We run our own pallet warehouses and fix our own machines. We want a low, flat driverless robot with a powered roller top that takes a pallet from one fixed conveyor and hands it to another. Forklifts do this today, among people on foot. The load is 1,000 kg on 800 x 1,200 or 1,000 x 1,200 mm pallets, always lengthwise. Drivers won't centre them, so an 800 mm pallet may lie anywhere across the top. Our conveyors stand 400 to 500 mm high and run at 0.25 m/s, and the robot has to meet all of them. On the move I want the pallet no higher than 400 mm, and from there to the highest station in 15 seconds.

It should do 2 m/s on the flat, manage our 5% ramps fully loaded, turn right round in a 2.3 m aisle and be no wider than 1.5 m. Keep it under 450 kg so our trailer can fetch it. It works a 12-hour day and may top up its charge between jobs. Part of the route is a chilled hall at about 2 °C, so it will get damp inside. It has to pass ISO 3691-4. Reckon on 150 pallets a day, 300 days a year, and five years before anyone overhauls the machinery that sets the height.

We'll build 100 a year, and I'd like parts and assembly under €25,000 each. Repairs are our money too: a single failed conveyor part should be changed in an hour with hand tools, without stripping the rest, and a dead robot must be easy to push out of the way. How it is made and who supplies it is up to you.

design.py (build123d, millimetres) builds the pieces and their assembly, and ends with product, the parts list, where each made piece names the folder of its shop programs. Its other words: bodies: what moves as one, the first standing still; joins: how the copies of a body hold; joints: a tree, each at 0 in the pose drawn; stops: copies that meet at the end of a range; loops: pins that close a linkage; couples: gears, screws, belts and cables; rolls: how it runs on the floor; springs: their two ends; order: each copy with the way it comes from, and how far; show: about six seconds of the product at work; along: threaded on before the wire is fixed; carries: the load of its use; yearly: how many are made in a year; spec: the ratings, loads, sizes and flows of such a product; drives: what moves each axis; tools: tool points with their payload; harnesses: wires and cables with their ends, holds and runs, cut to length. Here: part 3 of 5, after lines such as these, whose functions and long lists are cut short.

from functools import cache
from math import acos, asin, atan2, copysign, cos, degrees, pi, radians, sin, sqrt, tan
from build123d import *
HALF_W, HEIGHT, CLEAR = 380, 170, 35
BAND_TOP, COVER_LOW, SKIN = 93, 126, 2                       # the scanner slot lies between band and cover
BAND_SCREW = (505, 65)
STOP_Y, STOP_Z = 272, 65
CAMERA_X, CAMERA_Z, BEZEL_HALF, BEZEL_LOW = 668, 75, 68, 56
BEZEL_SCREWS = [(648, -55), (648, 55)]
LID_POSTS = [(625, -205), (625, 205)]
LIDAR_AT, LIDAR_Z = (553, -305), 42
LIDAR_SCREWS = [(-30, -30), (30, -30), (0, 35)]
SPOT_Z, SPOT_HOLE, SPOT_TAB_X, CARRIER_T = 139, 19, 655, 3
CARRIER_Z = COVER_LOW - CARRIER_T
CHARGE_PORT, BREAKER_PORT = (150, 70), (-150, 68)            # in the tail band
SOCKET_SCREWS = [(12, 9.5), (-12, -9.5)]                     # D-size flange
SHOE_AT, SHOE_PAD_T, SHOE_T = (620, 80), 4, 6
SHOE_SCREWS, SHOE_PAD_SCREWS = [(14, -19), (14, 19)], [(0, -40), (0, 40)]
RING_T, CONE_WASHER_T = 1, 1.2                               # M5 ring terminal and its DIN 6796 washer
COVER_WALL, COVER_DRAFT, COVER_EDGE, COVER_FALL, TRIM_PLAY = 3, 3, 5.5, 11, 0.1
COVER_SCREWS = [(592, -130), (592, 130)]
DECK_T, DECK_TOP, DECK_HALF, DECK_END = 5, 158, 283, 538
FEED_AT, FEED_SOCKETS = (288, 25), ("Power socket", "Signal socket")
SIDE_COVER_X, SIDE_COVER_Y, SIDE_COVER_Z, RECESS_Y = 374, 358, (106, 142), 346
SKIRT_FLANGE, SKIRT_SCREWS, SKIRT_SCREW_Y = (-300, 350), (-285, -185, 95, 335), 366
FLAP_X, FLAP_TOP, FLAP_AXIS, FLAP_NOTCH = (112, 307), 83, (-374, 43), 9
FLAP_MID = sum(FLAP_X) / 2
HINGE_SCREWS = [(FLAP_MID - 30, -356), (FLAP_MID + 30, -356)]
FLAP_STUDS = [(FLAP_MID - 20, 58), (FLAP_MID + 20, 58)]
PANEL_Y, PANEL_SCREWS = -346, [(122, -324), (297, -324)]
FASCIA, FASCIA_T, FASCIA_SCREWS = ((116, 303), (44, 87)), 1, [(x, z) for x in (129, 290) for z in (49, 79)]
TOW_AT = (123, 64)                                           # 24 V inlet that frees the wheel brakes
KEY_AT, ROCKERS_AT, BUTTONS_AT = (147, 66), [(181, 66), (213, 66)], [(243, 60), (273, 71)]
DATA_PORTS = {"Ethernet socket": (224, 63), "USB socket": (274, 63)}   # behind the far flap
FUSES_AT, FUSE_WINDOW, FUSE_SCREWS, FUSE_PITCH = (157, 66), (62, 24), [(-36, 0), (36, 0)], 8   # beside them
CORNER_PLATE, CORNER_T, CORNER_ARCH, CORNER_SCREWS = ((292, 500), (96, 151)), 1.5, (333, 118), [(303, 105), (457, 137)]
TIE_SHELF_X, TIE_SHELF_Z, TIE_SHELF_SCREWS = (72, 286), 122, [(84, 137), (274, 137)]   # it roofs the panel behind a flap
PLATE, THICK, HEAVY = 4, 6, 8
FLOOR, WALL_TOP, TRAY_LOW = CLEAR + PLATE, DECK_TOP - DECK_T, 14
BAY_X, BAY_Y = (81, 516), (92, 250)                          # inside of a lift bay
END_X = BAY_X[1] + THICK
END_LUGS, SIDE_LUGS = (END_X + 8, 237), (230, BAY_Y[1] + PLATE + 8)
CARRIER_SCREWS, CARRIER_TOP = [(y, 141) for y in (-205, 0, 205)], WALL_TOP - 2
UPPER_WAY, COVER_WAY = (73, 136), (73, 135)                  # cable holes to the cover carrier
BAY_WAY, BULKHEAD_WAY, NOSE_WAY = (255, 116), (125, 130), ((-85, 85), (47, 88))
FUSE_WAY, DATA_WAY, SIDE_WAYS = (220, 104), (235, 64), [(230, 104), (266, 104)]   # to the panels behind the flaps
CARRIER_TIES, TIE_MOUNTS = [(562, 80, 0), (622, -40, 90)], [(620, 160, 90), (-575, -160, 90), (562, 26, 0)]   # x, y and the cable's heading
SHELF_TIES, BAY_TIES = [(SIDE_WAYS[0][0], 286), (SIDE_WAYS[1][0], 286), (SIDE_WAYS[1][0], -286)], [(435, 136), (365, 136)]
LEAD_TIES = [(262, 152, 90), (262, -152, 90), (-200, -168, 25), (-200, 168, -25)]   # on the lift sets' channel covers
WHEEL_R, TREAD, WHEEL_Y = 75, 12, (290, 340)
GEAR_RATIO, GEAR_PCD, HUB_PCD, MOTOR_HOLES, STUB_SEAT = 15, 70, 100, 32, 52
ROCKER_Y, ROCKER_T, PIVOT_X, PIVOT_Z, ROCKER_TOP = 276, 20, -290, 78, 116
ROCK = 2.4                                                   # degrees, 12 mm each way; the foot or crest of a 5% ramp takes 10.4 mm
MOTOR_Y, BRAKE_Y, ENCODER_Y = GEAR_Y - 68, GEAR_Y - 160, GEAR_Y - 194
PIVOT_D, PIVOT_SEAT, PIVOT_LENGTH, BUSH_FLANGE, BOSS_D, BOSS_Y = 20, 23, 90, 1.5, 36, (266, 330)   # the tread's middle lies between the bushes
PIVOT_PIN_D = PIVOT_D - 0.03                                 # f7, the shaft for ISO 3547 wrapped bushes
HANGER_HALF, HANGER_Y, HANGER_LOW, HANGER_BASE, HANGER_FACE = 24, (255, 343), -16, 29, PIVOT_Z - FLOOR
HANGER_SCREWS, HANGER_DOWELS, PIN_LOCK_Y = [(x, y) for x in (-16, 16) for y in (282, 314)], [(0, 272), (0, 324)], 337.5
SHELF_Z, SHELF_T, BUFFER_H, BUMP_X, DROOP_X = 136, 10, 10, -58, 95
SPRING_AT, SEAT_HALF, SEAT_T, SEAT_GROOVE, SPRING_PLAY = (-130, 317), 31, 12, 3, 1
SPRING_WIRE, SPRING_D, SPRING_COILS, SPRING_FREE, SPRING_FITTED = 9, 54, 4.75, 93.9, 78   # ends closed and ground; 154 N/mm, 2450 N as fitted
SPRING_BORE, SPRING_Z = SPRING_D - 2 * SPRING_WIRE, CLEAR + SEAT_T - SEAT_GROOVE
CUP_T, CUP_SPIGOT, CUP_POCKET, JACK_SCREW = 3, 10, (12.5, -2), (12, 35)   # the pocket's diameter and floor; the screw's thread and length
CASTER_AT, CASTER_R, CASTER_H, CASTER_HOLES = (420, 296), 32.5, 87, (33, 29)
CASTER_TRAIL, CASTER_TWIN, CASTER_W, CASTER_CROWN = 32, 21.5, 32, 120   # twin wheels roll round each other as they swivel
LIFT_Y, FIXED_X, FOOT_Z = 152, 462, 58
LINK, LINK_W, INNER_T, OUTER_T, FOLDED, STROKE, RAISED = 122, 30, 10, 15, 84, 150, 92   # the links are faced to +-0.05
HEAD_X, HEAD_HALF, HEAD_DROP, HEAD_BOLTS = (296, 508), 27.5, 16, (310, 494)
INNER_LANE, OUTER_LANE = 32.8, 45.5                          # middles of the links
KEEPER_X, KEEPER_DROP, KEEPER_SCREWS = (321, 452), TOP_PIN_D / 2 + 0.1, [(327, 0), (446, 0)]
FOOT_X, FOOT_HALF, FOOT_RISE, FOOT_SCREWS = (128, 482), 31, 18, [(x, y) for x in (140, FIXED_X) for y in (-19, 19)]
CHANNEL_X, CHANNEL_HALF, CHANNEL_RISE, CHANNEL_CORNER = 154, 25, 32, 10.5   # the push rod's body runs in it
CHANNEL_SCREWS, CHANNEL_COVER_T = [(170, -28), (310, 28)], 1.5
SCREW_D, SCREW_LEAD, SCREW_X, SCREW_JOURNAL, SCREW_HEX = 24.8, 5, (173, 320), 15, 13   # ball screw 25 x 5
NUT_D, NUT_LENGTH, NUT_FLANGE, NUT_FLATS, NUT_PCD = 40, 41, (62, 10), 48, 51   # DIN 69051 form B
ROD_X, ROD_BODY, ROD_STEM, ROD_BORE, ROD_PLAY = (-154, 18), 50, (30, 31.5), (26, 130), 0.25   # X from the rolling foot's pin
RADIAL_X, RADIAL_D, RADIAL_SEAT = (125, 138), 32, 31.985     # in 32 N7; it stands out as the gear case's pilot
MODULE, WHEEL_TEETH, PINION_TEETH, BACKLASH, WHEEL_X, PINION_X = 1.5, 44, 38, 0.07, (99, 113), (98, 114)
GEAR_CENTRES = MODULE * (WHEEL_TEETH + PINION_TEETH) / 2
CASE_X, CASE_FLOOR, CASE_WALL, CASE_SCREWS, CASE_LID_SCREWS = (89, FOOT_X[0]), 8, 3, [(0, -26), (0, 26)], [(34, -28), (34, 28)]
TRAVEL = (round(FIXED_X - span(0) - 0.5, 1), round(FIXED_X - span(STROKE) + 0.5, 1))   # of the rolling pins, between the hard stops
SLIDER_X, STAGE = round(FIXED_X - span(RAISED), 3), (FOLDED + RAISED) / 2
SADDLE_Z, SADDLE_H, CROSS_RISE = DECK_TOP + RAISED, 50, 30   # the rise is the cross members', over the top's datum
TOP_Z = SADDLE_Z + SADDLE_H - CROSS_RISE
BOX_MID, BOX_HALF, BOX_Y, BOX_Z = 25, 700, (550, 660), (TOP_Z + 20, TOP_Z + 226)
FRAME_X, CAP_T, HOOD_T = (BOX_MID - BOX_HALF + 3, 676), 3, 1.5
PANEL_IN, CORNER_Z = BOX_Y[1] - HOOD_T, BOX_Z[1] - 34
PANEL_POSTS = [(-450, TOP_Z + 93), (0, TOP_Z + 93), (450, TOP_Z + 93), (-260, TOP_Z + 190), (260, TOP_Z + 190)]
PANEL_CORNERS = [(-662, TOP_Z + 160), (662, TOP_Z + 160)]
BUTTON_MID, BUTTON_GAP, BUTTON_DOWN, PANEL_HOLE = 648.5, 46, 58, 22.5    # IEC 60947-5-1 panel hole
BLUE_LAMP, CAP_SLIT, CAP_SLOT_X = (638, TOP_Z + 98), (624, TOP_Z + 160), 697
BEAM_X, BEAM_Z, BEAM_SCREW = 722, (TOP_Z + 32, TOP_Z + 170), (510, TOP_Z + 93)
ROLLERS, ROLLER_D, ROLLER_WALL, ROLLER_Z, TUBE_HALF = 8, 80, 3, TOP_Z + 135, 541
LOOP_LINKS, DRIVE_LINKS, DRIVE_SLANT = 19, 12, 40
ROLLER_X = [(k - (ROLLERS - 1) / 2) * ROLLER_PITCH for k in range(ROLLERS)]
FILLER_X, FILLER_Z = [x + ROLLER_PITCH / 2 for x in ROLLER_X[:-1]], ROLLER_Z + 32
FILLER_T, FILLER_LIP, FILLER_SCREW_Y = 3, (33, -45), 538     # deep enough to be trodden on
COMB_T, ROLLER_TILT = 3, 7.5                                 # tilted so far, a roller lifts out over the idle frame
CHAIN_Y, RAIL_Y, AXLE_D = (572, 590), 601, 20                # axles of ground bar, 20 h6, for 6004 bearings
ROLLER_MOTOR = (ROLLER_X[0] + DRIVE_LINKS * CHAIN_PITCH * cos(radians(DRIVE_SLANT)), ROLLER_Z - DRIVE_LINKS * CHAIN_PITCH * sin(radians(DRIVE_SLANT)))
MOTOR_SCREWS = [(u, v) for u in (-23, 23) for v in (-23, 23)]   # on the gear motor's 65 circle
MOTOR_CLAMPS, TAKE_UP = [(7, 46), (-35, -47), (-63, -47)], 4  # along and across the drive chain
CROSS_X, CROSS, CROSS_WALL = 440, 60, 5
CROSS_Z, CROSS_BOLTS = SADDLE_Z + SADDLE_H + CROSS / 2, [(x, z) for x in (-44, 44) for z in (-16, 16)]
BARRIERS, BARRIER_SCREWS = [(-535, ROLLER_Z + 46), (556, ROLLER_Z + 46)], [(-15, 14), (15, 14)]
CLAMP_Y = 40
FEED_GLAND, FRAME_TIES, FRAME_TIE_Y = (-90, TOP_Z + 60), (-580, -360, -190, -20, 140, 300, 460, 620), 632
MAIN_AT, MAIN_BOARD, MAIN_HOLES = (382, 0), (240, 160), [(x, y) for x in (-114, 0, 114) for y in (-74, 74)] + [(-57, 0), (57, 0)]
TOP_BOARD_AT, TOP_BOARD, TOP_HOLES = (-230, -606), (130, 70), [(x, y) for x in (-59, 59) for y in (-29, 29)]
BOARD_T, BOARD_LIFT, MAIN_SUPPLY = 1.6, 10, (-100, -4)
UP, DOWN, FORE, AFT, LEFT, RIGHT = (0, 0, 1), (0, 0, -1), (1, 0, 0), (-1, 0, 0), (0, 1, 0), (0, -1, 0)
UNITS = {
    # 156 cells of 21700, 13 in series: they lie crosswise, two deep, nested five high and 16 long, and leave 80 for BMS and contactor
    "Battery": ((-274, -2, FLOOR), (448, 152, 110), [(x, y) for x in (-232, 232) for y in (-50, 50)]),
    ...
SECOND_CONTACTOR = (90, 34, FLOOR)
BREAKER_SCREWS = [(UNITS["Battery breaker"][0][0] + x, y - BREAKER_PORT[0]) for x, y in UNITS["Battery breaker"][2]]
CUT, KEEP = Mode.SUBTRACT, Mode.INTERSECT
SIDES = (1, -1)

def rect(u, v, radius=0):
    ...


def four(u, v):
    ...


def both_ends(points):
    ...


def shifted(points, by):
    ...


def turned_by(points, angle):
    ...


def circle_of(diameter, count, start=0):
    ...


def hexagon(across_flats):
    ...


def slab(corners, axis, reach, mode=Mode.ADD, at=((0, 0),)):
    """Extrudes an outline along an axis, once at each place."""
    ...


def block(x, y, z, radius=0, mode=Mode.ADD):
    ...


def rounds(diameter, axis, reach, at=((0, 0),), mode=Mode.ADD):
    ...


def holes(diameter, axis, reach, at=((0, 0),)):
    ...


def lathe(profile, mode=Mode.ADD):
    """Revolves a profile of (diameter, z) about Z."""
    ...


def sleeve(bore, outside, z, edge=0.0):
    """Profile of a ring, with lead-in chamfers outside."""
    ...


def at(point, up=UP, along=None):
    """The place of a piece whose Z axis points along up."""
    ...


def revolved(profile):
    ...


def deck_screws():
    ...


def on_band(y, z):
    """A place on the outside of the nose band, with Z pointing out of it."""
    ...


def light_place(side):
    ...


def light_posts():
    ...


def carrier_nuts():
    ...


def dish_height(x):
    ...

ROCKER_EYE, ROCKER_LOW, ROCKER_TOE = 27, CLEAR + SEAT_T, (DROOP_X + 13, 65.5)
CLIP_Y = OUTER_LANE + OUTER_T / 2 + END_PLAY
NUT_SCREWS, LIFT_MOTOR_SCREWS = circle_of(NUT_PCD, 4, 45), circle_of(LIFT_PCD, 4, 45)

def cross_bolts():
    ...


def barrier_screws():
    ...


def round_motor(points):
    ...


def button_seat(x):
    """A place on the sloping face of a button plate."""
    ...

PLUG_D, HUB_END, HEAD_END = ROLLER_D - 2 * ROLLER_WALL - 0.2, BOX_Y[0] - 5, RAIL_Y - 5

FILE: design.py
def make_socket_plate():
    with BuildPart() as plate:
        block((-16.5, 16.5), (-14, 14), (-4, 0), 3)
        holes(24, "Z", (-4, 0))
        holes(3, "Z", (-4, 0), SOCKET_SCREWS)
    return plate.part


def make_power_socket():
    with BuildPart() as socket:
        lathe([(0, -26), (12, -26), (12, -17), (20, -17), (20, 0), (12, 0), (12, 12), (0, 12)])
        slab(hexagon(24), "Z", (0, 3))
    return socket.part


def make_signal_socket():
    return make_power_socket()


def make_gland():
    with BuildPart() as gland:
        lathe([(0, -8), (16, -8), (16, 0), (15.2, 0), (15.2, 5.5), (21.2, 5.5), (21.2, 19), (15.2, 25), (0, 25)])
        slab(hexagon(19), "Z", (0, 3.5))
        holes(6.3, "Z", (-8, 25))
    return gland.part


def grommet(hole, wall):
    half = wall / 2
    return revolved([(hole - 4, -half - 2), (hole + 5, -half - 2), (hole + 5, -half), (hole, -half), (hole, half), (hole + 5, half), (hole + 5, half + 2), (hole - 4, half + 2)])


def make_wall_grommet():
    return grommet(28, PLATE)


def make_bulkhead_grommet():
    return grommet(22, THICK)


def make_end_wall_grommet():
    return grommet(22, THICK)


def make_edge_guard():
    """Lines the cable window of an end wall."""
    def window(more):
        return rect(*[(low - more, high + more) for low, high in NOSE_WAY], 6 + more)

    with BuildPart() as guard:
        slab(window(0), "X", (0, THICK))
        for lip in ((-1, 0), (THICK, THICK + 1)):
            slab(window(2.5), "X", lip)
        slab(window(-1.5), "X", (-1, THICK + 1), CUT)
    return guard.part


def make_tie_mount():
    with BuildPart() as mount:
        block((-9.5, 9.5), (-9.5, 9.5), (0, 1.5), 2)
        block((-5, 5), (-3, 3), (1.5, 5))
        block((-2.5, 2.5), (-3, 3), (1.5, 3.5), mode=CUT)
    return mount.part


def make_cable_clamp():
    with BuildPart() as clamp:
        block((-7, 7), (-8, 20), (0, 4))
        slab([(-8, 0), (8, 0), (8, 14, 5), (-8, 14, 5)], "X", (-7, 7))
        holes(8, "X", (-7, 7), [(0, 7)])
        holes(3.4, "Z", (0, 4), [(0, 14)])
    return clamp.part


# ---- Fasteners. Screws in a metal thread without a lock nut take medium threadlocker; terminal screws go in dry.
HEADS = {"ISO4762": {3: (5.5, 3), 4: (7, 4), 5: (8.5, 5), 6: (10, 6), 8: (13, 8), 10: (16, 10), 12: (18, 12)},
         "ISO7380": {3: (5.7, 1.65), 4: (7.6, 2.2), 5: (9.5, 2.75), 6: (10.5, 3.3), 8: (14, 4.4)}}


def make_screw(standard, d, length):
    wide, high = HEADS[standard][d]
    crown = [(wide, 0.9 * high), (0.9 * wide, high)] if standard == "ISO4762" else [(wide, 0.15 * high), (0.9 * wide, 0.4 * high), (0.42 * wide, high)]
    with BuildPart() as screw:
        lathe([(0, -length), (0.8 * d, -length), (d, 0.1 * d - length), (d, 0), (wide, 0), *crown, (0, high)])
        slab(hexagon(d * (0.8 if standard == "ISO4762" else 0.6)), "Z", (0.45 * high, high), CUT)
    return screw.part


def make_sunk_screw(d, length):
    with BuildPart() as screw:
        lathe([(0, -length), (0.8 * d, -length), (d, 0.1 * d - length), (d, -0.62 * d), (2.24 * d, 0), (0, 0)])
        slab(hexagon(0.65 * d), "Z", (-0.44 * d, 0), CUT)
    return screw.part


def make_dowel():
    return revolved(sleeve(0, 8, (0, 14), 0.8))


def make_tapping_screw():
    return revolved([(0, -9.5), (0.7, -9.5), (3.5, -6.7), (3.5, 0), (6.6, 0), (6.6, 1.7), (4.5, 2.9), (0, 2.9)])


def make_set_screw():
    with BuildPart() as screw:
        rounds(6, "Z", (-8, 0))
        slab(hexagon(3), "Z", (-3, 0), CUT)
    return screw.part


def make_nut(d, across_flats, height):
    with BuildPart() as nut:
        slab(hexagon(across_flats), "Z", (0, height))
        holes(d, "Z", (0, height))
    return nut.part


def make_panel_washer():
    return revolved(sleeve(6.4, 18, (0, 1.6)))


def make_clamp_washer():
    return revolved(sleeve(8.4, 16, (0, 1.6)))


def make_cone_washer():
    return revolved(sleeve(5.3, 11, (0, CONE_WASHER_T)))


def make_cover_pad():
    return revolved(sleeve(5.3, 10, (0, 2)))


def make_spacer(d, across_flats, length, stud):
    """Hexagon spacer with a stud below and a tapped hole above."""
    with BuildPart() as spacer:
        slab(hexagon(across_flats), "Z", (0, length))
        rounds(d, "Z", (-stud, 0))
        holes(d, "Z", (length - 2.5 * d, length))
    return spacer.part


def make_clinch_nut():
    return revolved([(5, -0.9), (6.4, -0.9), (6.4, 0), (8.7, 0), (8.7, 2), (5, 2)])


def make_battery_nut():
    return revolved([(6, -0.9), (8.75, -0.9), (8.75, 0), (11, 0), (11, 4), (6, 4)])


def make_clinch_standoff():
    return revolved(sleeve(3, 4.2, (0, 6)))


def make_flap_stud():
    return revolved([(0, 0), (3, 0), (3, 7.6), (2.3, 8), (0, 8)])


SCREWS = {f"{name} M{d}x{length}": (standard, d, length) for name, standard, sizes in (
    ("Screw", "ISO4762", {3: (6, 8), 4: (6, 8, 10), 5: (8, 16), 6: (12, 16, 20, 30), 8: (12, 20, 65), 10: (25,)}),
    ("Button screw", "ISO7380", {3: (8,), 4: (6, 8), 5: (8, 10, 12, 16), 6: (10, 14), 8: (12, 16)})) for d in sizes for length in sizes[d]}
SUNK_SCREWS = {"Sunk screw M5x10": (5, 10), "Sunk screw M6x16": (6, 16)}
NUTS = {"Nut M3": ("ISO4032 M3", 3, 5.5, 2.4), "Thin nut M8": ("ISO4035 M8x1", 8, 13, 4),
        "Thin nut M12": ("ISO4035 M12x1", 12, 18, 6), "Thin nut M16": ("ISO4035 M16x1", 16, 24, 8), "Gland nut": ("ISO4035 M16x1.5", 16, 24, 8),
        "Thin nut M20": ("ISO4035 M20x1.5", 20, 30, 10), "Jack nut": ("ISO4035 M12", 12, 18, 6)}
SPACERS = {"Board spacer": (3, 5.5, BOARD_LIFT, 6), "Cover post": (5, 8, 30, 6)}


# ---- Where each copy stands, on which body, in the order of assembly
PLACES, BODIES, JOINS, JOINTS, LOOPS, COUPLES, SPRINGS = {}, {"chassis": []}, [], [], [], [], []
HOME, HALF_TURN = Location(), Rot(0, 0, 180)
ENDS, SIDE_NAME = (HOME, HALF_TURN), {1: "left", -1: "right"}


def put(piece, places, way=UP, body="chassis", travel=60, **more):
    """Places copies of a piece, and gives the step that fits them."""
    copies = []
    for place in places if isinstance(places, (list, tuple)) else [places]:
        PLACES.setdefault(piece, []).append(place)
        copies.append(f"{piece}-{len(PLACES[piece])}")
    BODIES.setdefault(body, []).extend(copies)
    return {"put": copies, **more} if "path" in more else {"put": copies, "from": [round(v, 6) for v in way], "travel": travel, **more}


def screws(piece, points, way=UP, body="chassis"):
    return put(piece, [at(point, way) for point in points], way, body, travel=float(piece.rpartition("x")[2]) + 3)


def group(name, steps, way=UP, travel=200):
    return [{"group": name, "steps": steps}, {"put": ["@" + name], "from": list(way), "travel": travel}]


def last(piece, back=0):
    return f"{piece}-{len(PLACES[piece]) - back}"


def joined(step, how, *others):
    """Joins each copy of a step to each of the others."""
    JOINS.extend([copy, other, how] for copy in step["put"] for other in others)
    return step


def paired(step, how, others):
    """Joins the copies of a step to the others, one to one."""
    JOINS.extend([copy, other, how] for copy, other in zip(step["put"], others))
    return step


def together(*steps):
    """The parts of one bought unit go in as one."""
    return {**steps[0], "put": [copy for step in steps for copy in step["put"]]}


def joint(name, kind, on, point, axis, **more):
    JOINTS.append({"name": name, "type": kind, "on": on, "moves": name, "at": list(point), "axis": list(axis), **more})


def spot(place, point=(0, 0, 0)):
    return [round(v, 4) for v in (place * Pos(*point)).position]


def way_of(place, direction=UP):
    return [round(v, 6) for v in (place * Pos(*direction)).position - place.position]


def on_level(points, z):
    return [(x, y, z) for x, y in points]


def on_wall(points, y):
    return [(x, y, z) for x, z in points]


def on_sides(y):
    """The places of a flat piece that stands at y on both halves of a side."""
    return [Pos(0, y, 0) * end for end in ENDS]


def stop_button(seat, wall, body="chassis", onward=((0, 0, -60),)):
    return [together(put("Stop collar", seat, way_of(seat), body, 20), put("Stop cap", seat, body=body)),
            put("Stop contacts", seat * Pos(0, 0, -wall), body=body, path=[way_of(seat, (0, 0, -9)), *onward])]


def panel_part(piece, nut, seat, wall, body="chassis", onward=()):
    return [put(piece, seat, way_of(seat), body, 35), put(nut, seat * Pos(0, 0, -wall) * Rot(180, 0, 0), body=body, path=[way_of(seat, (0, 0, -27)), *onward])]


def d_socket(piece, seat, wall):
    return [put(piece, seat, way_of(seat)), put("Socket plate", seat * Pos(0, 0, -wall), way_of(seat, DOWN), travel=30),
            screws("Button screw M3x8", [spot(seat, (*hole, 2.5)) for hole in SOCKET_SCREWS], way_of(seat))]


def unit(name, screw="Screw M4x8", place=None):
    place = place or UNITS[name][0]
    return [put(name, Pos(place), travel=140 if abs(place[0]) < END_X else 60), screws(screw, on_level(shifted(UNITS[name][2], place), place[2] + 4))]


def chassis_steps():
    """MIG fillet welds throughout. Bulkheads are welded from the motors' side, and the outer walls' seams leave out the hangers' seats.
    The holes for lift sets, hangers and deck are drilled in one jig after welding."""
    steps = [put("Floor", HOME), joined(put("Tray", ENDS, DOWN), "weld", "Floor-1"),
             joined(put("End wall", [end * Pos(BAY_X[1], 0, 0) for end in ENDS]), "weld", "Floor-1", "Tray-1", "Tray-2")]
    for k, s in enumerate(SIDES):
        out, walls = (0, s, 0), [f"Outer wall-{2 * k + half}" for half in (1, 2)]
        steps += [joined(put("Inner wall", Pos(0, s * (BAY_Y[0] - PLATE / 2), 0), travel=140), "weld", "Floor-1", "End wall-1", "End wall-2"),
                  joined(put("Bulkhead", [Pos(e * (BAY_X[0] - THICK / 2), 0, 0) * ENDS[k] for e in SIDES], travel=160), "weld", last("Inner wall"), f"Tray-{k + 1}"),
                  *[joined(put("Outer wall", place, travel=140), "weld", "Floor-1", f"End wall-{half + 1}", last("Bulkhead", 1 - half))
                    for half, place in enumerate(on_sides(s * (BAY_Y[1] + PLATE / 2)))],
                  paired(joined(put("Caster bridge", [Pos(e * CASTER_AT[0], s * CASTER_AT[1], 0) for e in SIDES], out, travel=130), "weld", "Floor-1"), "weld", walls),
                  joined(put("Spring shelf", at((0, 0, SHELF_Z + SHELF_T / 2), (0, 0, s)), out), "weld", walls[1]),
                  joined(put("Shelf gusset", Pos(THICK / 2 - BAY_X[0], 0, 0) * ENDS[k], out, travel=130), "weld", walls[1], last("Spring shelf")),
                  paired(put("Deck lug", [at((e * SIDE_LUGS[0], s * (SIDE_LUGS[1] - 8), WALL_TOP - THICK / 2), UP, out) for e in SIDES], out), "weld", walls),
                  joined(put("Deck lug", [ENDS[k] * Pos(END_X, e * END_LUGS[1], WALL_TOP - THICK / 2) for e in SIDES]), "weld", f"End wall-{k + 1}")]
    return steps + [joined(put("Band lug", [at((x, y, CLEAR), LEFT, UP) for x, y in four(BAND_SCREW[0], HALF_W - SKIN - THICK / 2)]), "weld", "Floor-1"),
                    joined(put("Lid post", [Pos(*foot, CLEAR) for foot in both_ends(LID_POSTS)]), "weld", "Floor-1")]


def caster_steps(k, x, y):
    parts = [put("Caster plate", Pos(x, y, 0), DOWN, travel=90), put("Caster fork", Pos(x, y, 0), body=f"swivel {k}")]
    joint(f"swivel {k}", "hinge", "chassis", (x, y, 72), UP, holds_by="load")      # it trails: the floor turns it
    for s, side in SIDE_NAME.items():
        axle = (x - CASTER_TRAIL, y + s * CASTER_TWIN, CASTER_R)
        parts.append(put("Caster wheel", at(axle, (0, s, 0)), body=f"caster {k} {side}"))
        joint(f"caster {k} {side}", "hinge", f"swivel {k}", axle, LEFT)
    return [together(*parts), screws("Button screw M8x16", on_level(shifted(four(*CASTER_HOLES), (x, y)), CASTER_H + HEAVY))]


def drive_steps(s):
    side, out, back = SIDE_NAME[s], (0, s, 0), (0, -s, 0)
    rocker, wheel, rotor = f"{side} rocker", f"{side} wheel", f"{side} rotor"
    axle, pivot, hanger = at((0, 0, WHEEL_R), out), at((PIVOT_X, 0, PIVOT_Z), out), Pos(PIVOT_X, 0, PIVOT_Z) * ENDS[s < 0] * Rot(0, 180, 0)
    strut, cup = Pos(SPRING_AT[0], s * SPRING_AT[1], 0) * ENDS[s < 0], SPRING_Z + SPRING_FITTED
    ring = lambda points, z: [spot(axle, (*point, z)) for point in points]
    bearing = lambda z, way: together(joined(put("Hub bearing outer", axle * Pos(0, 0, z), way, wheel), "press", last("Wheel hub")),
                                      put("Hub bearing inner", axle * Pos(0, 0, z), body=rocker))
    bench = [put(f"Rocker {side}", Pos(0, s * ROCKER_Y, 0), body=rocker),
             joined(put("Pivot boss", pivot, out, rocker), "weld", f"Rocker {side}-1"),
             joined(put("Spring seat", strut * Pos(0, 0, ROCKER_LOW), DOWN, rocker), "weld", f"Rocker {side}-1"),
             joined(put("Rocker bush", pivot * at((0, 0, BOSS_Y[0]), DOWN), back, rocker, 30), "press", last("Pivot boss")),
             joined(put("Rocker bush", pivot * Pos(0, 0, BOSS_Y[1]), out, rocker, 30), "press", last("Pivot boss")),
             put("Stub axle", axle, back, rocker, 90),
             together(put("Wheel gearbox", axle, back, rocker), put("Planet carrier", axle, body=wheel), put("Sun pinion", axle, body=rotor)),
             together(put("Wheel motor stator", axle, back, rocker), joined(put("Wheel motor rotor", axle, body=rotor), "press", last("Sun pinion")),
                      put("Wheel brake", axle, body=rocker), put("Wheel encoder", axle, body=rocker)),
             screws("Screw M5x16", ring(four(MOTOR_HOLES, MOTOR_HOLES), MOTOR_Y - 8), back, rocker),
             screws("Screw M6x30", ring(circle_of(GEAR_PCD, 4, 45), ROCKER_Y + ROCKER_T / 2 - 7), out, rocker),
             *group(f"{side} hub", [put("Wheel hub", axle, body=wheel), joined(put("Tread", axle, out, wheel), "overmould", last("Wheel hub")),
                                    bearing(291, back), bearing(313, out)], out, 60),
             put("Hub circlip", axle * Pos(0, 0, 329.05), out, rocker, 20),
             put("Drive sleeve", axle, out, wheel, 90),
             screws("Button screw M6x14", ring(circle_of(HUB_PCD, 4), WHEEL_Y[1]), out, wheel),
             put("Pivot hanger", hanger, DOWN), put("Pivot pin", pivot * Pos(0, 0, HANGER_Y[0]), out, travel=100),
             put("Set screw", hanger * at((0, PIN_LOCK_Y, -PIVOT_PIN_D / 2 - 8), DOWN), travel=12),
             put("Wheel spring", strut * Pos(0, 0, SPRING_Z)), put("Spring cup", strut * Pos(0, 0, cup))]
    SPRINGS.append({"copy": last("Wheel spring"), "from": [rocker, spot(strut, (0, 0, SPRING_Z))], "to": ["chassis", spot(strut, (0, 0, cup))]})
    joint(rocker, "hinge", "chassis", spot(pivot, (0, 0, sum(BOSS_Y) / 2)), LEFT, range=[-ROCK, ROCK], holds_by="load")   # the floor sets it
    joint(wheel, "hinge", rocker, (0, s * sum(WHEEL_Y) / 2, WHEEL_R), LEFT)
    joint(rotor, "hinge", rocker, (0, s * MOTOR_Y, WHEEL_R), LEFT)
    COUPLES.append({"follows": rotor, "drive": wheel, "ratio": GEAR_RATIO, "between": [last("Sun pinion"), last("Planet carrier")], "unit": True})
    # The unit slides in drooped, with its spring slack; the jack screw then winds the spring down to its fitted length
    return [put("Bump stop", Pos(DROOP_X, s * ROCKER_Y, FLOOR), travel=10), put("Bump stop", at((BUMP_X, s * ROCKER_Y, SHELF_Z), DOWN), DOWN, travel=10),
            *group(f"{side} drive", bench, out, 360),
            joined(put("Dowel", [hanger * Pos(*dowel, HANGER_BASE) for dowel in HANGER_DOWELS], DOWN, travel=20), "press", last("Pivot hanger")),   # they set the wheel's toe
            screws("Button screw M8x12", [spot(hanger, (*hole, HANGER_FACE + PLATE)) for hole in HANGER_SCREWS], DOWN),
            put("Jack screw", strut * Pos(0, 0, cup + CUP_POCKET[1] + JACK_SCREW[1])), put("Jack nut", strut * Pos(0, 0, SHELF_Z + SHELF_T), travel=20)]


def screw_drive_steps(k, base, s):
    """A lift set's foot with its ball screw, bearings, gears and motor. Screw, bearings and gears are packed with cold-store grease."""
    rod, screw, shaft = (f"{name} {k}" for name in ("rod", "lift screw", "lift motor"))
    fore, aft = way_of(base, FORE), way_of(base, AFT)
    axis = base * at((0, 0, FOOT_Z), FORE, (0, s, 0))
    motor, nut_x = base * at((0, s * GEAR_CENTRES, FOOT_Z), FORE), SLIDER_X + ROD_X[0]
    pinion, bearing = motor * Rot(0, 0, 180 / PINION_TEETH), axis * Pos(0, 0, RADIAL_X[0])
    behind = lambda place, points, x: [spot(place, (*point, x)) for point in points]
    steps = [together(put("Ball screw", axis, body=screw), put("Ball nut", axis * Pos(0, 0, nut_x), body=rod)),
             put("Push rod", axis * Pos(0, 0, SLIDER_X), fore, rod, 100),
             joined(put("Rod bush", axis * at((0, 0, SLIDER_X), FORE), way_of(base, LEFT), rod, 40), "press", last("Push rod")),
             screws("Screw M6x20", behind(axis, NUT_SCREWS, nut_x - NUT_FLANGE[1]), aft, rod),
             put("Thrust collar", axis, aft, screw, 100), together(put("Thrust rollers", axis, aft, screw, 100), put("Thrust washer", axis)),
             # The nut is run back while the screw's end goes through the thrust wall
             put("Lift foot", base, path=[way_of(base, (-66, 0, 0)), [0, 0, -80]], aside={copy: way_of(base, (TRAVEL[0] + 2 - SLIDER_X, 0, 0)) for copy in BODIES[rod]}),
             together(joined(put("Screw bearing outer", bearing, aft), "press", last("Lift foot")), put("Screw bearing inner", bearing, body=screw)),
             put("Gear case", axis, aft), screws("Screw M6x16", behind(axis, CASE_SCREWS, CASE_X[1] - CASE_FLOOR), aft),
             together(put("Lift motor", motor, fore, travel=40), put("Lift motor shaft", pinion, body=shaft)),
             screws("Screw M5x16", behind(motor, LIFT_MOTOR_SCREWS, CASE_X[1] - CASE_FLOOR), aft),
             put("Screw wheel", axis, aft, screw), put("Thin nut M12", axis * at((0, 0, WHEEL_X[0]), DOWN), aft, screw, 20),
             put("Lift pinion", pinion, aft, shaft), put("Panel washer", motor * at((0, 0, PINION_X[0]), DOWN), aft, shaft, 20),
             screws("Button screw M6x14", behind(motor, [(0, 0)], PINION_X[0] - 1.6), aft, shaft),
             put("Gear case lid", axis, aft), screws("Button screw M4x8", behind(axis, CASE_LID_SCREWS, CASE_X[0] - SKIN), aft),
             put("Channel cover", base * Pos(0, 0, FOOT_Z + CHANNEL_RISE)), screws("Screw M3x6", behind(base, CHANNEL_SCREWS, FOOT_Z + CHANNEL_RISE + CHANNEL_COVER_T))]
    joint(rod, "slide", "chassis", spot(axis, (0, 0, SLIDER_X)), fore)
    joint(screw, "hinge", "chassis", spot(axis, (0, 0, RADIAL_X[1])), fore)
    joint(shaft, "hinge", "chassis", spot(motor, (0, 0, CASE_X[1])), fore)
    COUPLES.extend([{"follows": screw, "drive": rod, "ratio": -360 / SCREW_LEAD, "between": [last("Ball screw"), last("Ball nut")], "unit": True},
                    {"follows": shaft, "drive": screw, "ratio": -WHEEL_TEETH / PINION_TEETH, "between": [last("Lift pinion"), last("Screw wheel")]}])
    return steps


def lift_steps(k, end, s):
    """One lift set. Each pair of links is pressed on its pins to make a frame; the frames turn on each other in bushes."""
    base = end * Pos(0, s * LIFT_Y, 0)
    rod, low_in, low_out, up_out, up_in = (f"{name} {k}" for name in ("rod", "lower inner links", "lower outer links", "upper outer links", "upper inner links"))
    across, along = way_of(base, LEFT), way_of(base, FORE)
    side = {1: across, -1: way_of(base, RIGHT)}
    middle = (FIXED_X + SLIDER_X) / 2
    foot, slider, low_cross, outer_knee, inner_knee, up_cross, head, runner = (
        (x, FOOT_Z + stages * STAGE) for x, stages in ((FIXED_X, 0), (SLIDER_X, 0), (middle, 0.5), (FIXED_X, 1), (SLIDER_X, 1), (middle, 1.5), (FIXED_X, 2), (SLIDER_X, 2)))
    place = lambda pin, y=0, up=LEFT, x_way=None: base * at((pin[0], y, pin[1]), up, x_way)
    link_place = lambda cross, tip, y: place(cross, y, LEFT, (tip[0] - cross[0], 0, tip[1] - cross[1]))
    pins = {foot: ("Short pin", low_in), slider: ("Long pin", low_out), low_cross: ("Cross pin", low_in), inner_knee: ("Knee pin", low_in),
            outer_knee: ("Knee pin", up_in), up_cross: ("Knee pin", up_in), head: ("Head pin", up_out), runner: ("Runner pin", up_in)}
    pin = {where: put(piece, place(where), side[-1], body, 120) for where, (piece, body) in pins.items()}
    pins_of = lambda body: [pin[where]["put"][0] for where in pins if pins[where][1] == body]

    def inner(cross, tip, body, e):
        return joined(put("Lower inner link" if cross == low_cross else "Inner link", link_place(cross, tip, e * INNER_LANE), side[e], body, 30), "press", *pins_of(body))

    def outer(cross, tip, knee, body, e):
        piece, middle_bush = ("Lower outer link", "Cross bush") if cross == low_cross else ("Outer link", "Link bush")
        steps = [joined(put(piece, link_place(cross, tip, e * OUTER_LANE), body=body), "press", *pins_of(body)),
                 *[joined(put(bush, place(eye, e * OUTER_LANE), side[e], body, 20), "press", last(piece)) for bush, eye in ((middle_bush, cross), ("Link bush", knee))]]
        return group(f"bushed {piece.lower()} {len(PLACES[piece])}", steps, side[e], 30)

    def clip(where, e):
        piece, way = ("Cross circlip", side[e]) if where == low_cross else ("Pin clip", UP)
        return put(piece, place(where, e * CLIP_Y, (0, e, 0), DOWN), way, pins[where][1], 16)

    def bushes(piece, where, seat, body="chassis"):
        return [joined(put(piece, place(where, e * HEAD_HALF, (0, e, 0)), side[e], body, 30), "press", last(seat)) for e in SIDES]

    bench = [*screw_drive_steps(k, base, s), *bushes("Foot bush", foot, "Lift foot"),
             pin[slider], *[put("Foot roller", place(slider, 0, (0, e, 0)), side[e], low_out, 45) for e in SIDES],
             pin[foot], inner(low_cross, inner_knee, low_in, 1), pin[low_cross], pin[inner_knee],
             *outer(low_cross, outer_knee, outer_knee, low_out, 1),
             *group(f"upper stage {k}", [inner(up_cross, runner, up_in, 1), pin[outer_knee], pin[up_cross], pin[runner],
                                         *[put("Track roller", place(runner, 0, (0, e, 0)), side[-1], up_in, 90) for e in SIDES]], side[-1], 120),
             *outer(up_cross, head, inner_knee, up_out, 1), pin[head],
             *group(f"bushed head {k}", [put("Lift head", base * Pos(0, 0, head[1]), body="lift"), *bushes("Head bush", head, "Lift head", "lift")], side[-1], 100),
             put("Track keeper", base * Pos(0, 0, head[1]), body="lift", path=[[0, 0, -12], [90 * v for v in side[-1]]]),
             screws("Button screw M4x8", [spot(base, (*hole, head[1] - KEEPER_DROP - SKIN)) for hole in KEEPER_SCREWS], DOWN, "lift"),
             inner(low_cross, inner_knee, low_in, -1), inner(up_cross, runner, up_in, -1),
             *outer(low_cross, outer_knee, outer_knee, low_out, -1), *outer(up_cross, head, inner_knee, up_out, -1),
             *[step for e in SIDES for step in (clip(low_cross, e), together(*[clip(where, e) for where in (inner_knee, outer_knee, up_cross)]))]]
    for body, on, where in ((low_in, "chassis", foot), (low_out, rod, slider), (up_out, low_in, inner_knee), (up_in, low_out, outer_knee)):
        joint(body, "hinge", on, spot(place(where)), across)
    for pair, where in (((low_in, low_out), low_cross), ((up_in, up_out), up_cross), ((up_out, "lift"), head)):
        LOOPS.append({"between": list(pair), "at": spot(place(where)), "axis": across})
    LOOPS.append({"between": ["lift", up_in], "at": spot(place(runner)), "axis": across, "type": "slot", "along": along})
    return [*group(f"lift set {k}", bench, UP, 170), screws("Sunk screw M6x16", [spot(base, (x, y, TRAY_LOW)) for x, y in FOOT_SCREWS], DOWN)]


def board_steps(piece, place, fixing, z, body="chassis"):
    posts = shifted(fixing, place)
    return [put("Board spacer", [Pos(*post, z) for post in posts], body=body, travel=10), put(piece, Pos(*place, z + BOARD_LIFT), body=body, travel=130),
            screws("Screw M3x6", on_level(posts, z + BOARD_LIFT + BOARD_T), UP, body)]

def electric_steps():
    shoes, on_ring = [(SHOE_AT[0], s * SHOE_AT[1]) for s in SIDES], CLEAR - SHOE_PAD_T + RING_T
    steps = [put("Shoe pad", [Pos(*shoe, CLEAR) for shoe in shoes], DOWN),
             screws("Button screw M4x8", on_level([hole for shoe in shoes for hole in shifted(SHOE_PAD_SCREWS, shoe)], CLEAR - SHOE_PAD_T), DOWN),
             put("Charge shoe", [Pos(*shoe, CLEAR - SHOE_PAD_T) for shoe in shoes], DOWN),
             screws("Screw M4x10", on_level([hole for shoe in shoes for hole in shifted(SHOE_SCREWS, shoe)], CLEAR)),
             put("Cone washer", [Pos(*shoe, on_ring) for shoe in shoes], travel=20), screws("Screw M5x8", on_level(shoes, on_ring + CONE_WASHER_T))]
    for s in SIDES:
        steps += [put("Wall grommet", at((BAY_WAY[0], s * (BAY_Y[0] - PLATE / 2), BAY_WAY[1]), LEFT), (0, -s, 0), travel=12),
                  put("Bulkhead grommet", [at((e * (BAY_X[0] - THICK / 2), s * BULKHEAD_WAY[0], BULKHEAD_WAY[1]), FORE) for e in SIDES], FORE, travel=12),
                  put("Tie shelf", Pos(sum(TIE_SHELF_X) / 2, s * (BAY_Y[1] + PLATE), 0) * ENDS[s < 0], (0, s, 0), travel=130),
                  screws("Button screw M4x6", on_wall(TIE_SHELF_SCREWS, s * (BAY_Y[1] + PLATE + SKIN)), (0, s, 0)),
                  screws("Button screw M4x6", on_wall([(-x, z) for x, z in TIE_SHELF_SCREWS[1:]], s * (BAY_Y[1] + PLATE)), (0, s, 0))]   # it plugs the rear wall's spare hole
    outer = BAY_Y[1] + PLATE / 2
    steps += [put("Wall grommet", [at(way, LEFT) for way in on_wall(SIDE_WAYS[1:], -outer) + on_wall(SIDE_WAYS, outer) + on_wall([FUSE_WAY], BAY_Y[0] - PLATE / 2)], RIGHT, travel=10),
              put("End wall grommet", at((END_X - THICK / 2, *DATA_WAY), FORE), FORE, travel=12),
              *[put("End wall grommet", end * at((END_X - THICK / 2, *UPPER_WAY), FORE), way_of(end, FORE), travel=12) for end in ENDS],
              *[put("Edge guard", end * Pos(BAY_X[1], 0, 0), way_of(end, FORE), travel=12) for end in ENDS],
              joined(put("Tie mount", [Pos(x, y, FLOOR) * Rot(0, 0, heading) for x, y, heading in TIE_MOUNTS]), "glue", "Floor-1"),
              paired(put("Tie mount", [at(point, DOWN, LEFT) for point in on_level(SHELF_TIES, TIE_SHELF_Z)], DOWN, travel=10), "glue",
                     [f"Tie shelf-{1 + (y < 0)}" for _, y in SHELF_TIES]),
              joined(put("Tie mount", [at(point, RIGHT) for point in on_wall(BAY_TIES, BAY_Y[1])], RIGHT, travel=10), "glue", "Outer wall-1"),
              paired(put("Tie mount", [Pos(x, y, FOOT_Z + CHANNEL_RISE + CHANNEL_COVER_T) * Rot(0, 0, heading) for x, y, heading in LEAD_TIES], travel=10), "glue",
                     [f"Channel cover-{k}" for k in range(1, 5)])]
    for name in ("Fan heater", "Fuse holder", "Contactor", "Pre-charge resistor", "Wheel driver", "Computer", "Safety controller", "Loudspeaker"):
        steps += unit(name)
    return steps + [put("Battery breaker", Pos(UNITS["Battery breaker"][0])), *unit("Contactor", place=SECOND_CONTACTOR), *board_steps("Main board", MAIN_AT, MAIN_HOLES, FLOOR),
                    put("Lidar seat", [end * Pos(*LIDAR_AT, FLOOR) for end in ENDS], travel=140), put("Lidar", [end * Pos(*LIDAR_AT, LIDAR_Z) for end in ENDS], travel=140),
                    screws("Button screw M5x16", on_level(both_ends(shifted(LIDAR_SCREWS, LIDAR_AT)), CLEAR), DOWN),
                    joined(put("Battery nut", [at(nut, DOWN) for nut in on_level(shifted(UNITS["Battery"][2], UNITS["Battery"][0]), CLEAR)], DOWN, travel=10), "press", "Floor-1"),
                    *unit("Battery", "Screw M6x12")]


def nose_steps(end, name):
    fore, aft, there = way_of(end, FORE), way_of(end, AFT), lambda points: [spot(end, point) for point in points]
    shell = [put(f"{name} band", end), joined(put("Nose lid", end), "weld", f"{name} band-1"),
             *group(f"{name.lower()} camera", [put("Bezel", end), together(*[put(part, end * Pos(CAMERA_X, 0, CAMERA_Z), fore) for part in ("Camera", "Camera window")]),
                                               screws("Screw M3x8", there([(CAMERA_X - 29, s * 22.5, CAMERA_Z) for s in SIDES]), aft)], fore, 50),
             screws("Tapping screw 3.5x9.5", there(on_level(BEZEL_SCREWS, BAND_TOP))),
             *stop_button(end * on_band(STOP_Y, STOP_Z), SKIN)]
    if name == "Tail":
        shell += d_socket("Charge socket", end * on_band(*CHARGE_PORT), SKIN + 0.08)
    lights, shelf = [end * light_place(s) * Pos(0, 0, CARRIER_Z + 6) for s in SIDES], COVER_LOW
    carrier = [put("Cover carrier", end), joined(put("Clinch standoff", [end * Pos(*post, CARRIER_Z) for post in light_posts()], DOWN), "press", last("Cover carrier")),
               joined(put("Clinch nut", [end * at(nut, DOWN) for nut in on_level(carrier_nuts(), CARRIER_Z)], DOWN, travel=10), "press", last("Cover carrier")),
               put("Light board", lights), screws("Screw M3x6", there(on_level(light_posts(), CARRIER_Z + 6 + BOARD_T))),
               *panel_part("Blue spot", "Thin nut M8", end * at((SPOT_TAB_X, 0, SPOT_Z), FORE), CARRIER_T),
               put("Cover post", [end * Pos(*post, shelf) * Rot(0, 0, 90) for post in COVER_SCREWS], travel=10),
               paired(put("Cover pad", [end * Pos(*post, shelf + SPACERS["Cover post"][2]) for post in COVER_SCREWS]), "glue", (last("Cover post", 1), last("Cover post"))),
               *(unit("Radio", "Button screw M5x10") if name == "Nose" else [])]
    closing = [{"group": f"{name.lower()} shell", "steps": shell}, {"put": [f"@{name.lower()} shell"], "path": [[0, 0, 50], way_of(end, (220, 0, 0))]}]
    if name == "Tail":                                                             # the breaker stands back until the band is down, and is then screwed from below
        closing[-1]["aside"] = {"Battery breaker-1": [10, 0, 0]}
        closing.append(screws("Button screw M4x8", on_level(BREAKER_SCREWS, CLEAR), DOWN))
    return [*closing,
            screws("Button screw M5x8", there(on_level(LID_POSTS, BAND_TOP))),
            *[screws("Button screw M6x10", there([(BAND_SCREW[0], s * HALF_W, BAND_SCREW[1])]), way_of(end, (0, s, 0))) for s in SIDES],
            *group(f"{name.lower()} lights", carrier, fore, 160), screws("Button screw M5x8", there([(END_X + CARRIER_T, *hole) for hole in CARRIER_SCREWS]), fore)]


def cover_steps(end, piece):
    """The diffusers are bonded in with acrylic adhesive."""
    cover = [put(piece, end), *[joined(put(f"Diffuser {side}", end), "glue", last(piece)) for side in ("left", "right")]]
    name = piece.lower()
    return [{"group": name, "steps": cover}, {"put": ["@" + name], "path": [way_of(end, (4.5, 0, 0)), [0, 0, 60]]},
            screws("Button screw M5x12", [spot(end, (x, y, dish_height(x - 4.75) + TRIM_PLAY)) for x, y in COVER_SCREWS])]


def panel_steps():
    seat = lambda point: at((point[0], PANEL_Y, point[1]), RIGHT)
    face, wall = lambda point: seat(point) * Pos(0, 0, FASCIA_T), SKIN + FASCIA_T
    panel = [put("Service panel", HOME), put("Fascia", HOME, RIGHT), screws("Button screw M3x8", on_wall(FASCIA_SCREWS, PANEL_Y - FASCIA_T), RIGHT),
             *panel_part("Tow inlet", "Thin nut M8", face(TOW_AT), wall), *panel_part("Key switch", "Thin nut M16", face(KEY_AT), wall),
             joined(put("Rocker switch", [face(point) for point in ROCKERS_AT], RIGHT), "snap", "Service panel-1"),
             *[step for point in BUTTONS_AT for step in panel_part("Push button", "Thin nut M16", face(point), wall)]]
    far = Pos(2 * FLAP_MID, 0, 0) * HALF_TURN
    fuses = far * seat(FUSES_AT)
    data = [put("Data panel", far), *[step for socket, point in DATA_PORTS.items() for step in d_socket(socket, far * seat(point) * Rot(0, 0, 90), SKIN)],
            put("Fuse panel", fuses * Pos(0, 0, -SKIN), RIGHT), screws("Button screw M3x8", [spot(fuses, hole) for hole in FUSE_SCREWS], LEFT)]
    steps = []
    for place, name, fitting, body in ((HOME, "service panel", panel, "right flap"), (far, "data panel", data, "left flap")):
        inward, outward, there = way_of(place, LEFT), way_of(place, RIGHT), lambda points: [spot(place, point) for point in points]
        flap = [put("Flap", place, body=body), joined(put("Flap stud", [place * at(point, LEFT) for point in on_wall(FLAP_STUDS, -HALF_W)], outward, body), "press", last("Flap")),
                together(put("Hinge wing", place, inward, body), put("Hinge leaf", place)),
                put("Nut M3", [place * at(point, LEFT) for point in on_wall(FLAP_STUDS, 4 - HALF_W)], inward, body, 10)]
        joint(body, "hinge", "chassis", spot(place, (FLAP_MID, *FLAP_AXIS)), way_of(place, FORE), range=[0, 90], holds_by=[last("Hinge leaf"), last("Hinge wing")])
        steps += [*group(name, fitting, outward, 80), screws("Screw M4x6", there(on_level(PANEL_SCREWS, FLOOR + SKIN))),
                  *group(f"hinged {body}", flap, outward, 60), screws("Screw M4x6", there(on_level(HINGE_SCREWS, FLOOR + 2)))]
    return steps


def side_steps():
    """Skirt, recessed wall and both covers of a side are stitch-welded from behind, and come off as one."""
    steps, wall = [], BAY_Y[1] + PLATE
    for end, name in zip(ENDS, ("Skirt left", "Skirt right")):
        steps += [put("Corner plate", [end * place for place in on_sides(wall + CORNER_T / 2)], travel=80),
                  screws("Button screw M4x6", [spot(end, (s * x, wall + CORNER_T, z)) for x, z in CORNER_SCREWS for s in SIDES], way_of(end, LEFT))]
        steps += group(name.lower(), [put(name, HOME), joined(put("Recessed wall", end), "weld", f"{name}-1"),
                                      joined(put("Side cover", [end * Pos(s * (SIDE_COVER_X + 1) / 2, 0, 0) for s in SIDES]), "weld", last("Recessed wall"))], way_of(end, LEFT), 60)
    feeds = [Pos(FEED_AT[0], s * FEED_AT[1], DECK_TOP) for s in SIDES]
    deck = [put("Deck", Pos(0, 0, DECK_TOP)), *[step for socket, feed in zip(FEED_SOCKETS, feeds) for step in panel_part(socket, "Thin nut M20", feed, DECK_T)]]
    return steps + [screws("Button screw M4x6", [(x, s * SKIRT_SCREW_Y, CLEAR - SKIN) for x in SKIRT_SCREWS for s in SIDES], DOWN),
                    *group("deck", deck, UP, 130), screws("Sunk screw M5x10", on_level(deck_screws(), DECK_TOP))]


def cross_member_steps(end):
    saddles = [end * Pos(0, s * LIFT_Y, SADDLE_Z) for s in SIDES]
    bench = [put("Cross member", end * Pos(CROSS_X, 0, CROSS_Z), body="lift"), joined(put("Saddle", saddles, DOWN, "lift"), "weld", last("Cross member")),
             *[joined(put("Cross flange", end * at((CROSS_X, s * (BOX_Y[0] - HEAVY / 2), CROSS_Z), LEFT), way_of(end, (0, s, 0)), "lift"), "weld", last("Cross member")) for s in SIDES]]
    return [*group(f"cross member {len(PLACES['Cross member'])}", bench, UP, 60),
            screws("Screw M8x20", [spot(saddle, (x, 0, THICK)) for saddle in saddles for x in HEAD_BOLTS], UP, "lift")]


def housing_steps(s, name):
    """A side frame, welded to its caps and fitted out on the bench."""
    out, frame, turn = (0, s, 0), f"{name}-1", Pos(BOX_MID, 0, 0) * ENDS[s < 0]
    cap, front = f"Front cap {SIDE_NAME[s]}", BOX_MID + BOX_HALF
    bench = [put(name, HOME, body="lift"), joined(put(cap, HOME, FORE, "lift"), "weld", frame),
             joined(put("Rear cap", Pos(FRAME_X[0] - CAP_T / 2, 0, 0) * ENDS[s < 0], AFT, "lift"), "weld", frame),
             joined(put("Beam lug", at((BEAM_X - SKIN - THICK / 2, s * BOX_Y[0], BEAM_SCREW[1]), FORE, (0, -s, 0)), (0, -s, 0), "lift"), "weld", f"{cap}-1"),
             paired(put("Panel lug", [at((BOX_MID + e * (BOX_HALF - CAP_T), s * (PANEL_IN - THICK / 2), PANEL_CORNERS[0][1]), LEFT, (-e, 0, 0)) for e in SIDES], out, "lift"),
                    "weld", (f"{cap}-1", last("Rear cap")))]
    wall, posts = s * (BOX_Y[0] + PLATE), shifted(PANEL_POSTS, (BOX_MID, 0))
    if s > 0:                                                                      # the low posts stand on the rail, clear of the chains
        spacers = joined(put("Rail spacer", [at(point, LEFT) for point in on_wall(cross_bolts(), 0)], out, "lift"), "weld", frame)
        bench += [spacers, joined(put("Axle rail", Pos(0, RAIL_Y, 0), UP, "lift", 220), "weld", frame, *spacers["put"]),
                  joined(put("Rail post", [at(point, out) for point in on_wall(posts[:3], RAIL_Y + PLATE)], out, "lift"), "weld", "Axle rail-1")]
    else:
        bench.append(joined(put("Axle comb", Pos(0, COMB_T / 2 - BOX_Y[0], ROLLER_Z), LEFT, "lift"), "weld", frame))
    bench.append(joined(put("Filler lug", [at((x, s * BOX_Y[0], FILLER_Z - FILLER_T - THICK / 2), UP, (0, -s, 0)) for x in FILLER_X], (0, -s, 0), "lift"), "weld", frame))
    plates = put("Button plate", [turn * Pos(e * s * BUTTON_MID, 0, 0) for e in SIDES], UP, "lift")
    bench += [joined(put("Panel post", [at(point, out) for point in on_wall(posts[3:] if s > 0 else posts, wall)], out, "lift", 120), "weld", frame),
              paired(joined(plates, "weld", frame), "weld", (f"{cap}-1", last("Rear cap"))),
              *([put("Wall grommet", at((-CROSS_X, RAIL_Y + PLATE / 2, CROSS_Z), LEFT), out, "lift", 12)] if s > 0 else []),
              put("Wall grommet", at((-CROSS_X, s * (BOX_Y[0] + PLATE / 2), CROSS_Z), LEFT), (0, -s, 0), "lift", 12),
              *panel_part("Blue lamp", "Thin nut M12", at((front, s * BLUE_LAMP[0], BLUE_LAMP[1]), FORE), CAP_T, "lift")]
    for e in SIDES:
        bench += stop_button(turn * button_seat(e * s * (BUTTON_MID + BUTTON_GAP / 2)), CAP_T, "lift", [(-e * 95, 0, 0), (0, s * 90, 0)])
        bench += panel_part("Red lamp", "Lamp nut", turn * button_seat(e * s * (BUTTON_MID - BUTTON_GAP / 2)), CAP_T, "lift", [(-e * 50, 0, 0), (0, s * 90, 0)])
    bench += [put("Light barrier" if s > 0 else "Reflector", [Pos(x, wall, z) * ENDS[s < 0] for x, z in BARRIERS], out, "lift"),
              screws("Screw M3x8", on_wall(barrier_screws(), wall + s * 4), out, "lift")]
    if s < 0:
        bench += [*panel_part("Gland", "Gland nut", at((FEED_GLAND[0], -BOX_Y[0], FEED_GLAND[1]), LEFT), PLATE, "lift"),
                  *board_steps("Top board", TOP_BOARD_AT, TOP_HOLES, BOX_Z[0] + PLATE, "lift")]
    screw, face = ("Screw M8x65", RAIL_Y + PLATE) if s > 0 else ("Screw M8x12", wall)
    return [*group(f"{SIDE_NAME[s]} housing", bench, out, 80), screws(screw, on_wall(cross_bolts(), face), out, "lift")]


def roller_steps(k, x):
    body, axis = f"roller {k}", at((x, 0, ROLLER_Z), LEFT)
    flipped = at((x, 0, ROLLER_Z), RIGHT)
    bearing = lambda place, way, hub: together(joined(put("Roller bearing outer", place, way, body), "press", last(hub)), put("Roller bearing inner", place, body="lift"))
    bench = [put("Roller tube", axis, body=body), joined(put("Sprocket hub", axis, LEFT, body), "weld", last("Roller tube")),
             joined(put("Idle hub", flipped, RIGHT, body), "weld", last("Roller tube")),
             bearing(axis * Pos(0, 0, HEAD_END - 12), LEFT, "Sprocket hub"), put("Roller axle", axis, RIGHT, "lift", 1200),
             bearing(flipped * Pos(0, 0, HUB_END - 12), RIGHT, "Idle hub"),
             put("Axle spacer", axis * Pos(0, 0, HEAD_END), LEFT, "lift"), put("Axle spacer", flipped * Pos(0, 0, HUB_END), RIGHT, "lift")]
    joint(body, "hinge", "lift", (x, 0, ROLLER_Z), LEFT)
    # The sprockets go through the drive frame on a slant, then the idle end is let down into the comb
    tilt, slant = {"at": [x, RAIL_Y, ROLLER_Z + AXLE_D / 2], "axis": AFT, "angle": ROLLER_TILT}, turned_by([(-60, 0)], -ROLLER_TILT)[0]
    return [{"group": f"roller set {k}", "steps": bench}, {"put": [f"@roller set {k}"], "turn": tilt, "path": [[0, -5, -5.7], [0, *slant], [0, 0, 160]]},
            screws("Screw M10x25", [(x, RAIL_Y + PLATE, ROLLER_Z)], LEFT, "lift"), screws("Screw M10x25", [(x, -BOX_Y[0] - PLATE, ROLLER_Z)], RIGHT, "lift")]


def top_steps():
    motor, wall = at((ROLLER_MOTOR[0], BOX_Y[0] - THICK, ROLLER_MOTOR[1]), LEFT), BOX_Y[0] + PLATE
    sprocket = motor * Pos(0, 0, CHAIN_Y[0] - BOX_Y[0] + THICK) * Rot(0, 0, -90)
    slide = [put("Motor plate", Pos(ROLLER_MOTOR[0], BOX_Y[0], ROLLER_MOTOR[1]) * Rot(0, DRIVE_SLANT, 0), body="lift"),
             together(put("Roller gearmotor", motor * Rot(0, 0, DRIVE_SLANT), RIGHT, "lift"), put("Gearmotor shaft", motor * Rot(0, 0, -90), body="conveyor")),
             screws("Sunk screw M6x16", on_wall(round_motor(MOTOR_SCREWS), BOX_Y[0]), LEFT, "lift")]
    steps = [*cross_member_steps(HOME), *cross_member_steps(HALF_TURN), *housing_steps(1, "Drive frame"), *housing_steps(-1, "Idle frame"),
             *group("roller drive", slide, RIGHT, 60),
             put("Clamp washer", [at(point, LEFT) for point in on_wall(round_motor(MOTOR_CLAMPS), wall)], LEFT, "lift"),
             screws("Screw M8x12", on_wall(round_motor(MOTOR_CLAMPS), wall + 1.6), LEFT, "lift"),
             put("Motor sprocket", sprocket, LEFT, "conveyor", 100), put("Set screw", sprocket * at((20, 0, 13), FORE), UP, "conveyor", 12),
             put("Cable clamp", at((-CROSS_X, CLAMP_Y, CROSS_Z - CROSS / 2), DOWN), DOWN, "lift", 20),
             screws("Screw M3x8", [(-CROSS_X, CLAMP_Y - 14, CROSS_Z - CROSS / 2 - 4)], DOWN, "lift")]
    joint("conveyor", "hinge", "lift", spot(motor), LEFT)
    for k, x in enumerate(ROLLER_X, 1):
        steps += roller_steps(k, x)
    steps += [put("Filler plate", [Pos(x, 0, FILLER_Z) for x in FILLER_X], UP, "lift", 110),
              screws("Button screw M5x10", [(x, s * FILLER_SCREW_Y, FILLER_Z) for x in FILLER_X for s in SIDES], UP, "lift"),
              put("Drive chain", at((ROLLER_X[0], CHAIN_Y[0], ROLLER_Z), LEFT) * Rot(0, 0, DRIVE_SLANT), LEFT, "lift", in_place="opened")]
    COUPLES.append({"follows": "roller 1", "drive": "conveyor", "between": ["Sprocket hub-1", "Motor sprocket-1"], "belt": "Drive chain-1"})
    for k in range(1, ROLLERS):                                                    # each chain is closed by its connecting link
        steps.append(put("Roller chain", at((ROLLER_X[k - 1], CHAIN_Y[k % 2], ROLLER_Z), LEFT), LEFT, "lift", in_place="opened"))
        COUPLES.append({"follows": f"roller {k + 1}", "drive": f"roller {k}", "between": [f"Sprocket hub-{k + 1}", f"Sprocket hub-{k}"], "belt": f"Roller chain-{k}"})
    steps += [put("Blue beam", HOME, FORE, "lift"), screws("Button screw M6x10", [(BEAM_X, s * BEAM_SCREW[0], BEAM_SCREW[1]) for s in SIDES], FORE, "lift")]
    for s in SIDES:
        out, fixing = (0, s, 0), shifted(PANEL_POSTS + PANEL_CORNERS, (BOX_MID, 0))
        cover = [put("Housing panel", Pos(BOX_MID, s * (PANEL_IN + HOOD_T / 2), 0), body="lift"),
                 joined(put("Hood", Pos(BOX_MID, 0, 0) * ENDS[s < 0], (0, -s, 0), "lift"), "weld", last("Housing panel"))]   # TIG, dressed flush
        steps += [*group(f"{SIDE_NAME[s]} housing cover", cover, out, 130),
                  put("Panel washer", [at(point, out) for point in on_wall(fixing, s * BOX_Y[1])], out, "lift", 10),
                  screws("Button screw M6x10", on_wall(fixing, s * (BOX_Y[1] + 1.6)), out, "lift")]
    return steps


joint("lift", "slide", "chassis", (0, 0, TOP_Z), UP, range=[-RAISED, STROKE - RAISED])
ORDER = [*chassis_steps(), *drive_steps(1), *drive_steps(-1), *[step for k, caster in enumerate(four(*CASTER_AT), 1) for step in caster_steps(k, *caster)],
         *lift_steps(1, HOME, 1), *lift_steps(2, HOME, -1), *lift_steps(3, HALF_TURN, 1), *lift_steps(4, HALF_TURN, -1),
         *electric_steps(), *panel_steps(), *nose_steps(HOME, "Nose"), *nose_steps(HALF_TURN, "Tail"), *side_steps(),
         *cover_steps(HOME, "Blue cover"), *cover_steps(HALF_TURN, "Tail cover"), *top_steps()]


# ---- Wiring. The plugs of the boards: reference, and the nets from pin 1 on.
FIELD_SELECT = "SET_A1 SET_A2 SET_B1 SET_B2 SET_C1 SET_C2"                         # three complementary pairs pick one of eight field sets
MAIN_PLUGS = {
    "supply": ("J1", "GND HEATER LIFT_1 LIFT_4 ROLLERS GND LIFT_2 LIFT_3 VIN VIN"),
    **{f"lift {k}": (f"J{k + 1}", f"LIFT_{k} GND CANH CANL") for k in range(1, 5)},
    "conveyor": ("J6", "ROLLERS GND CANH CANL"),
    "spine": ("J7", "+24VB GND CANH CANL STO_1 STO_2 GND COIL_1 GND +24V COIL_2 GND MIRROR BRAKE_SAFE HEATER GND CANH CANL WAKE GND KEY_1 KEY_2"),
    "safety": ("J8", f"+24V GND CANH CANL STOP_A0 STOP_B0 STOP_A6 STOP_B6 FIELD_F1 FIELD_F2 FIELD_R1 FIELD_R2 COIL_1 COIL_2 MIRROR STO_1 STO_2 RESET {FIELD_SELECT}"),
    "computer": ("J9", "+24VC GND CANH CANL"),
    "front lidar": ("J10", f"+24V FIELD_F1 GND FIELD_F2 {FIELD_SELECT}"),
    "rear lidar": ("J11", f"+24V FIELD_R1 GND FIELD_R2 {FIELD_SELECT} +24V SOUND"),
    "front stop": ("J12", "STOP_A0 STOP_A1 STOP_B0 STOP_B1"),
    "rear stop": ("J13", "STOP_A1 STOP_A2 STOP_B1 STOP_B2"),
    "front lights": ("J14", "+24V STRIP_L +24V STRIP_R +24V SPOT_F"),
    "rear lights": ("J15", "+24V STRIP_R +24V STRIP_L +24V SPOT_R"),
    "panel": ("J16", "KEY_1 KEY_2 TOW GND DIMMED GND WAKE GND +24V RESET"),
    "top": ("J17", "+24V GND CANH CANL STOP_A2 STOP_A6 STOP_B2 STOP_B6"),
    "left brake": ("J18", "BRAKE GND"),
    "right brake": ("J19", "BRAKE GND"),
}
TOP_PLUGS = {
    "feed": ("J1", MAIN_PLUGS["top"][1]),
    "near rear": ("J2", "STOP_A2 STOP_A3 STOP_B2 STOP_B3 +24V RED"),
    "near front": ("J3", "STOP_A3 STOP_A4 STOP_B3 STOP_B4 +24V RED +24V BLUE - -"),   # ten ways, so that the feed's plug does not fit
    "far side": ("J4", "STOP_A4 STOP_A5 STOP_B4 STOP_B5 +24V RED +24V GND BEAM_R STOP_A5 STOP_A6 STOP_B5 STOP_B6 +24V RED +24V GND BEAM_F +24V BLUE"),
}
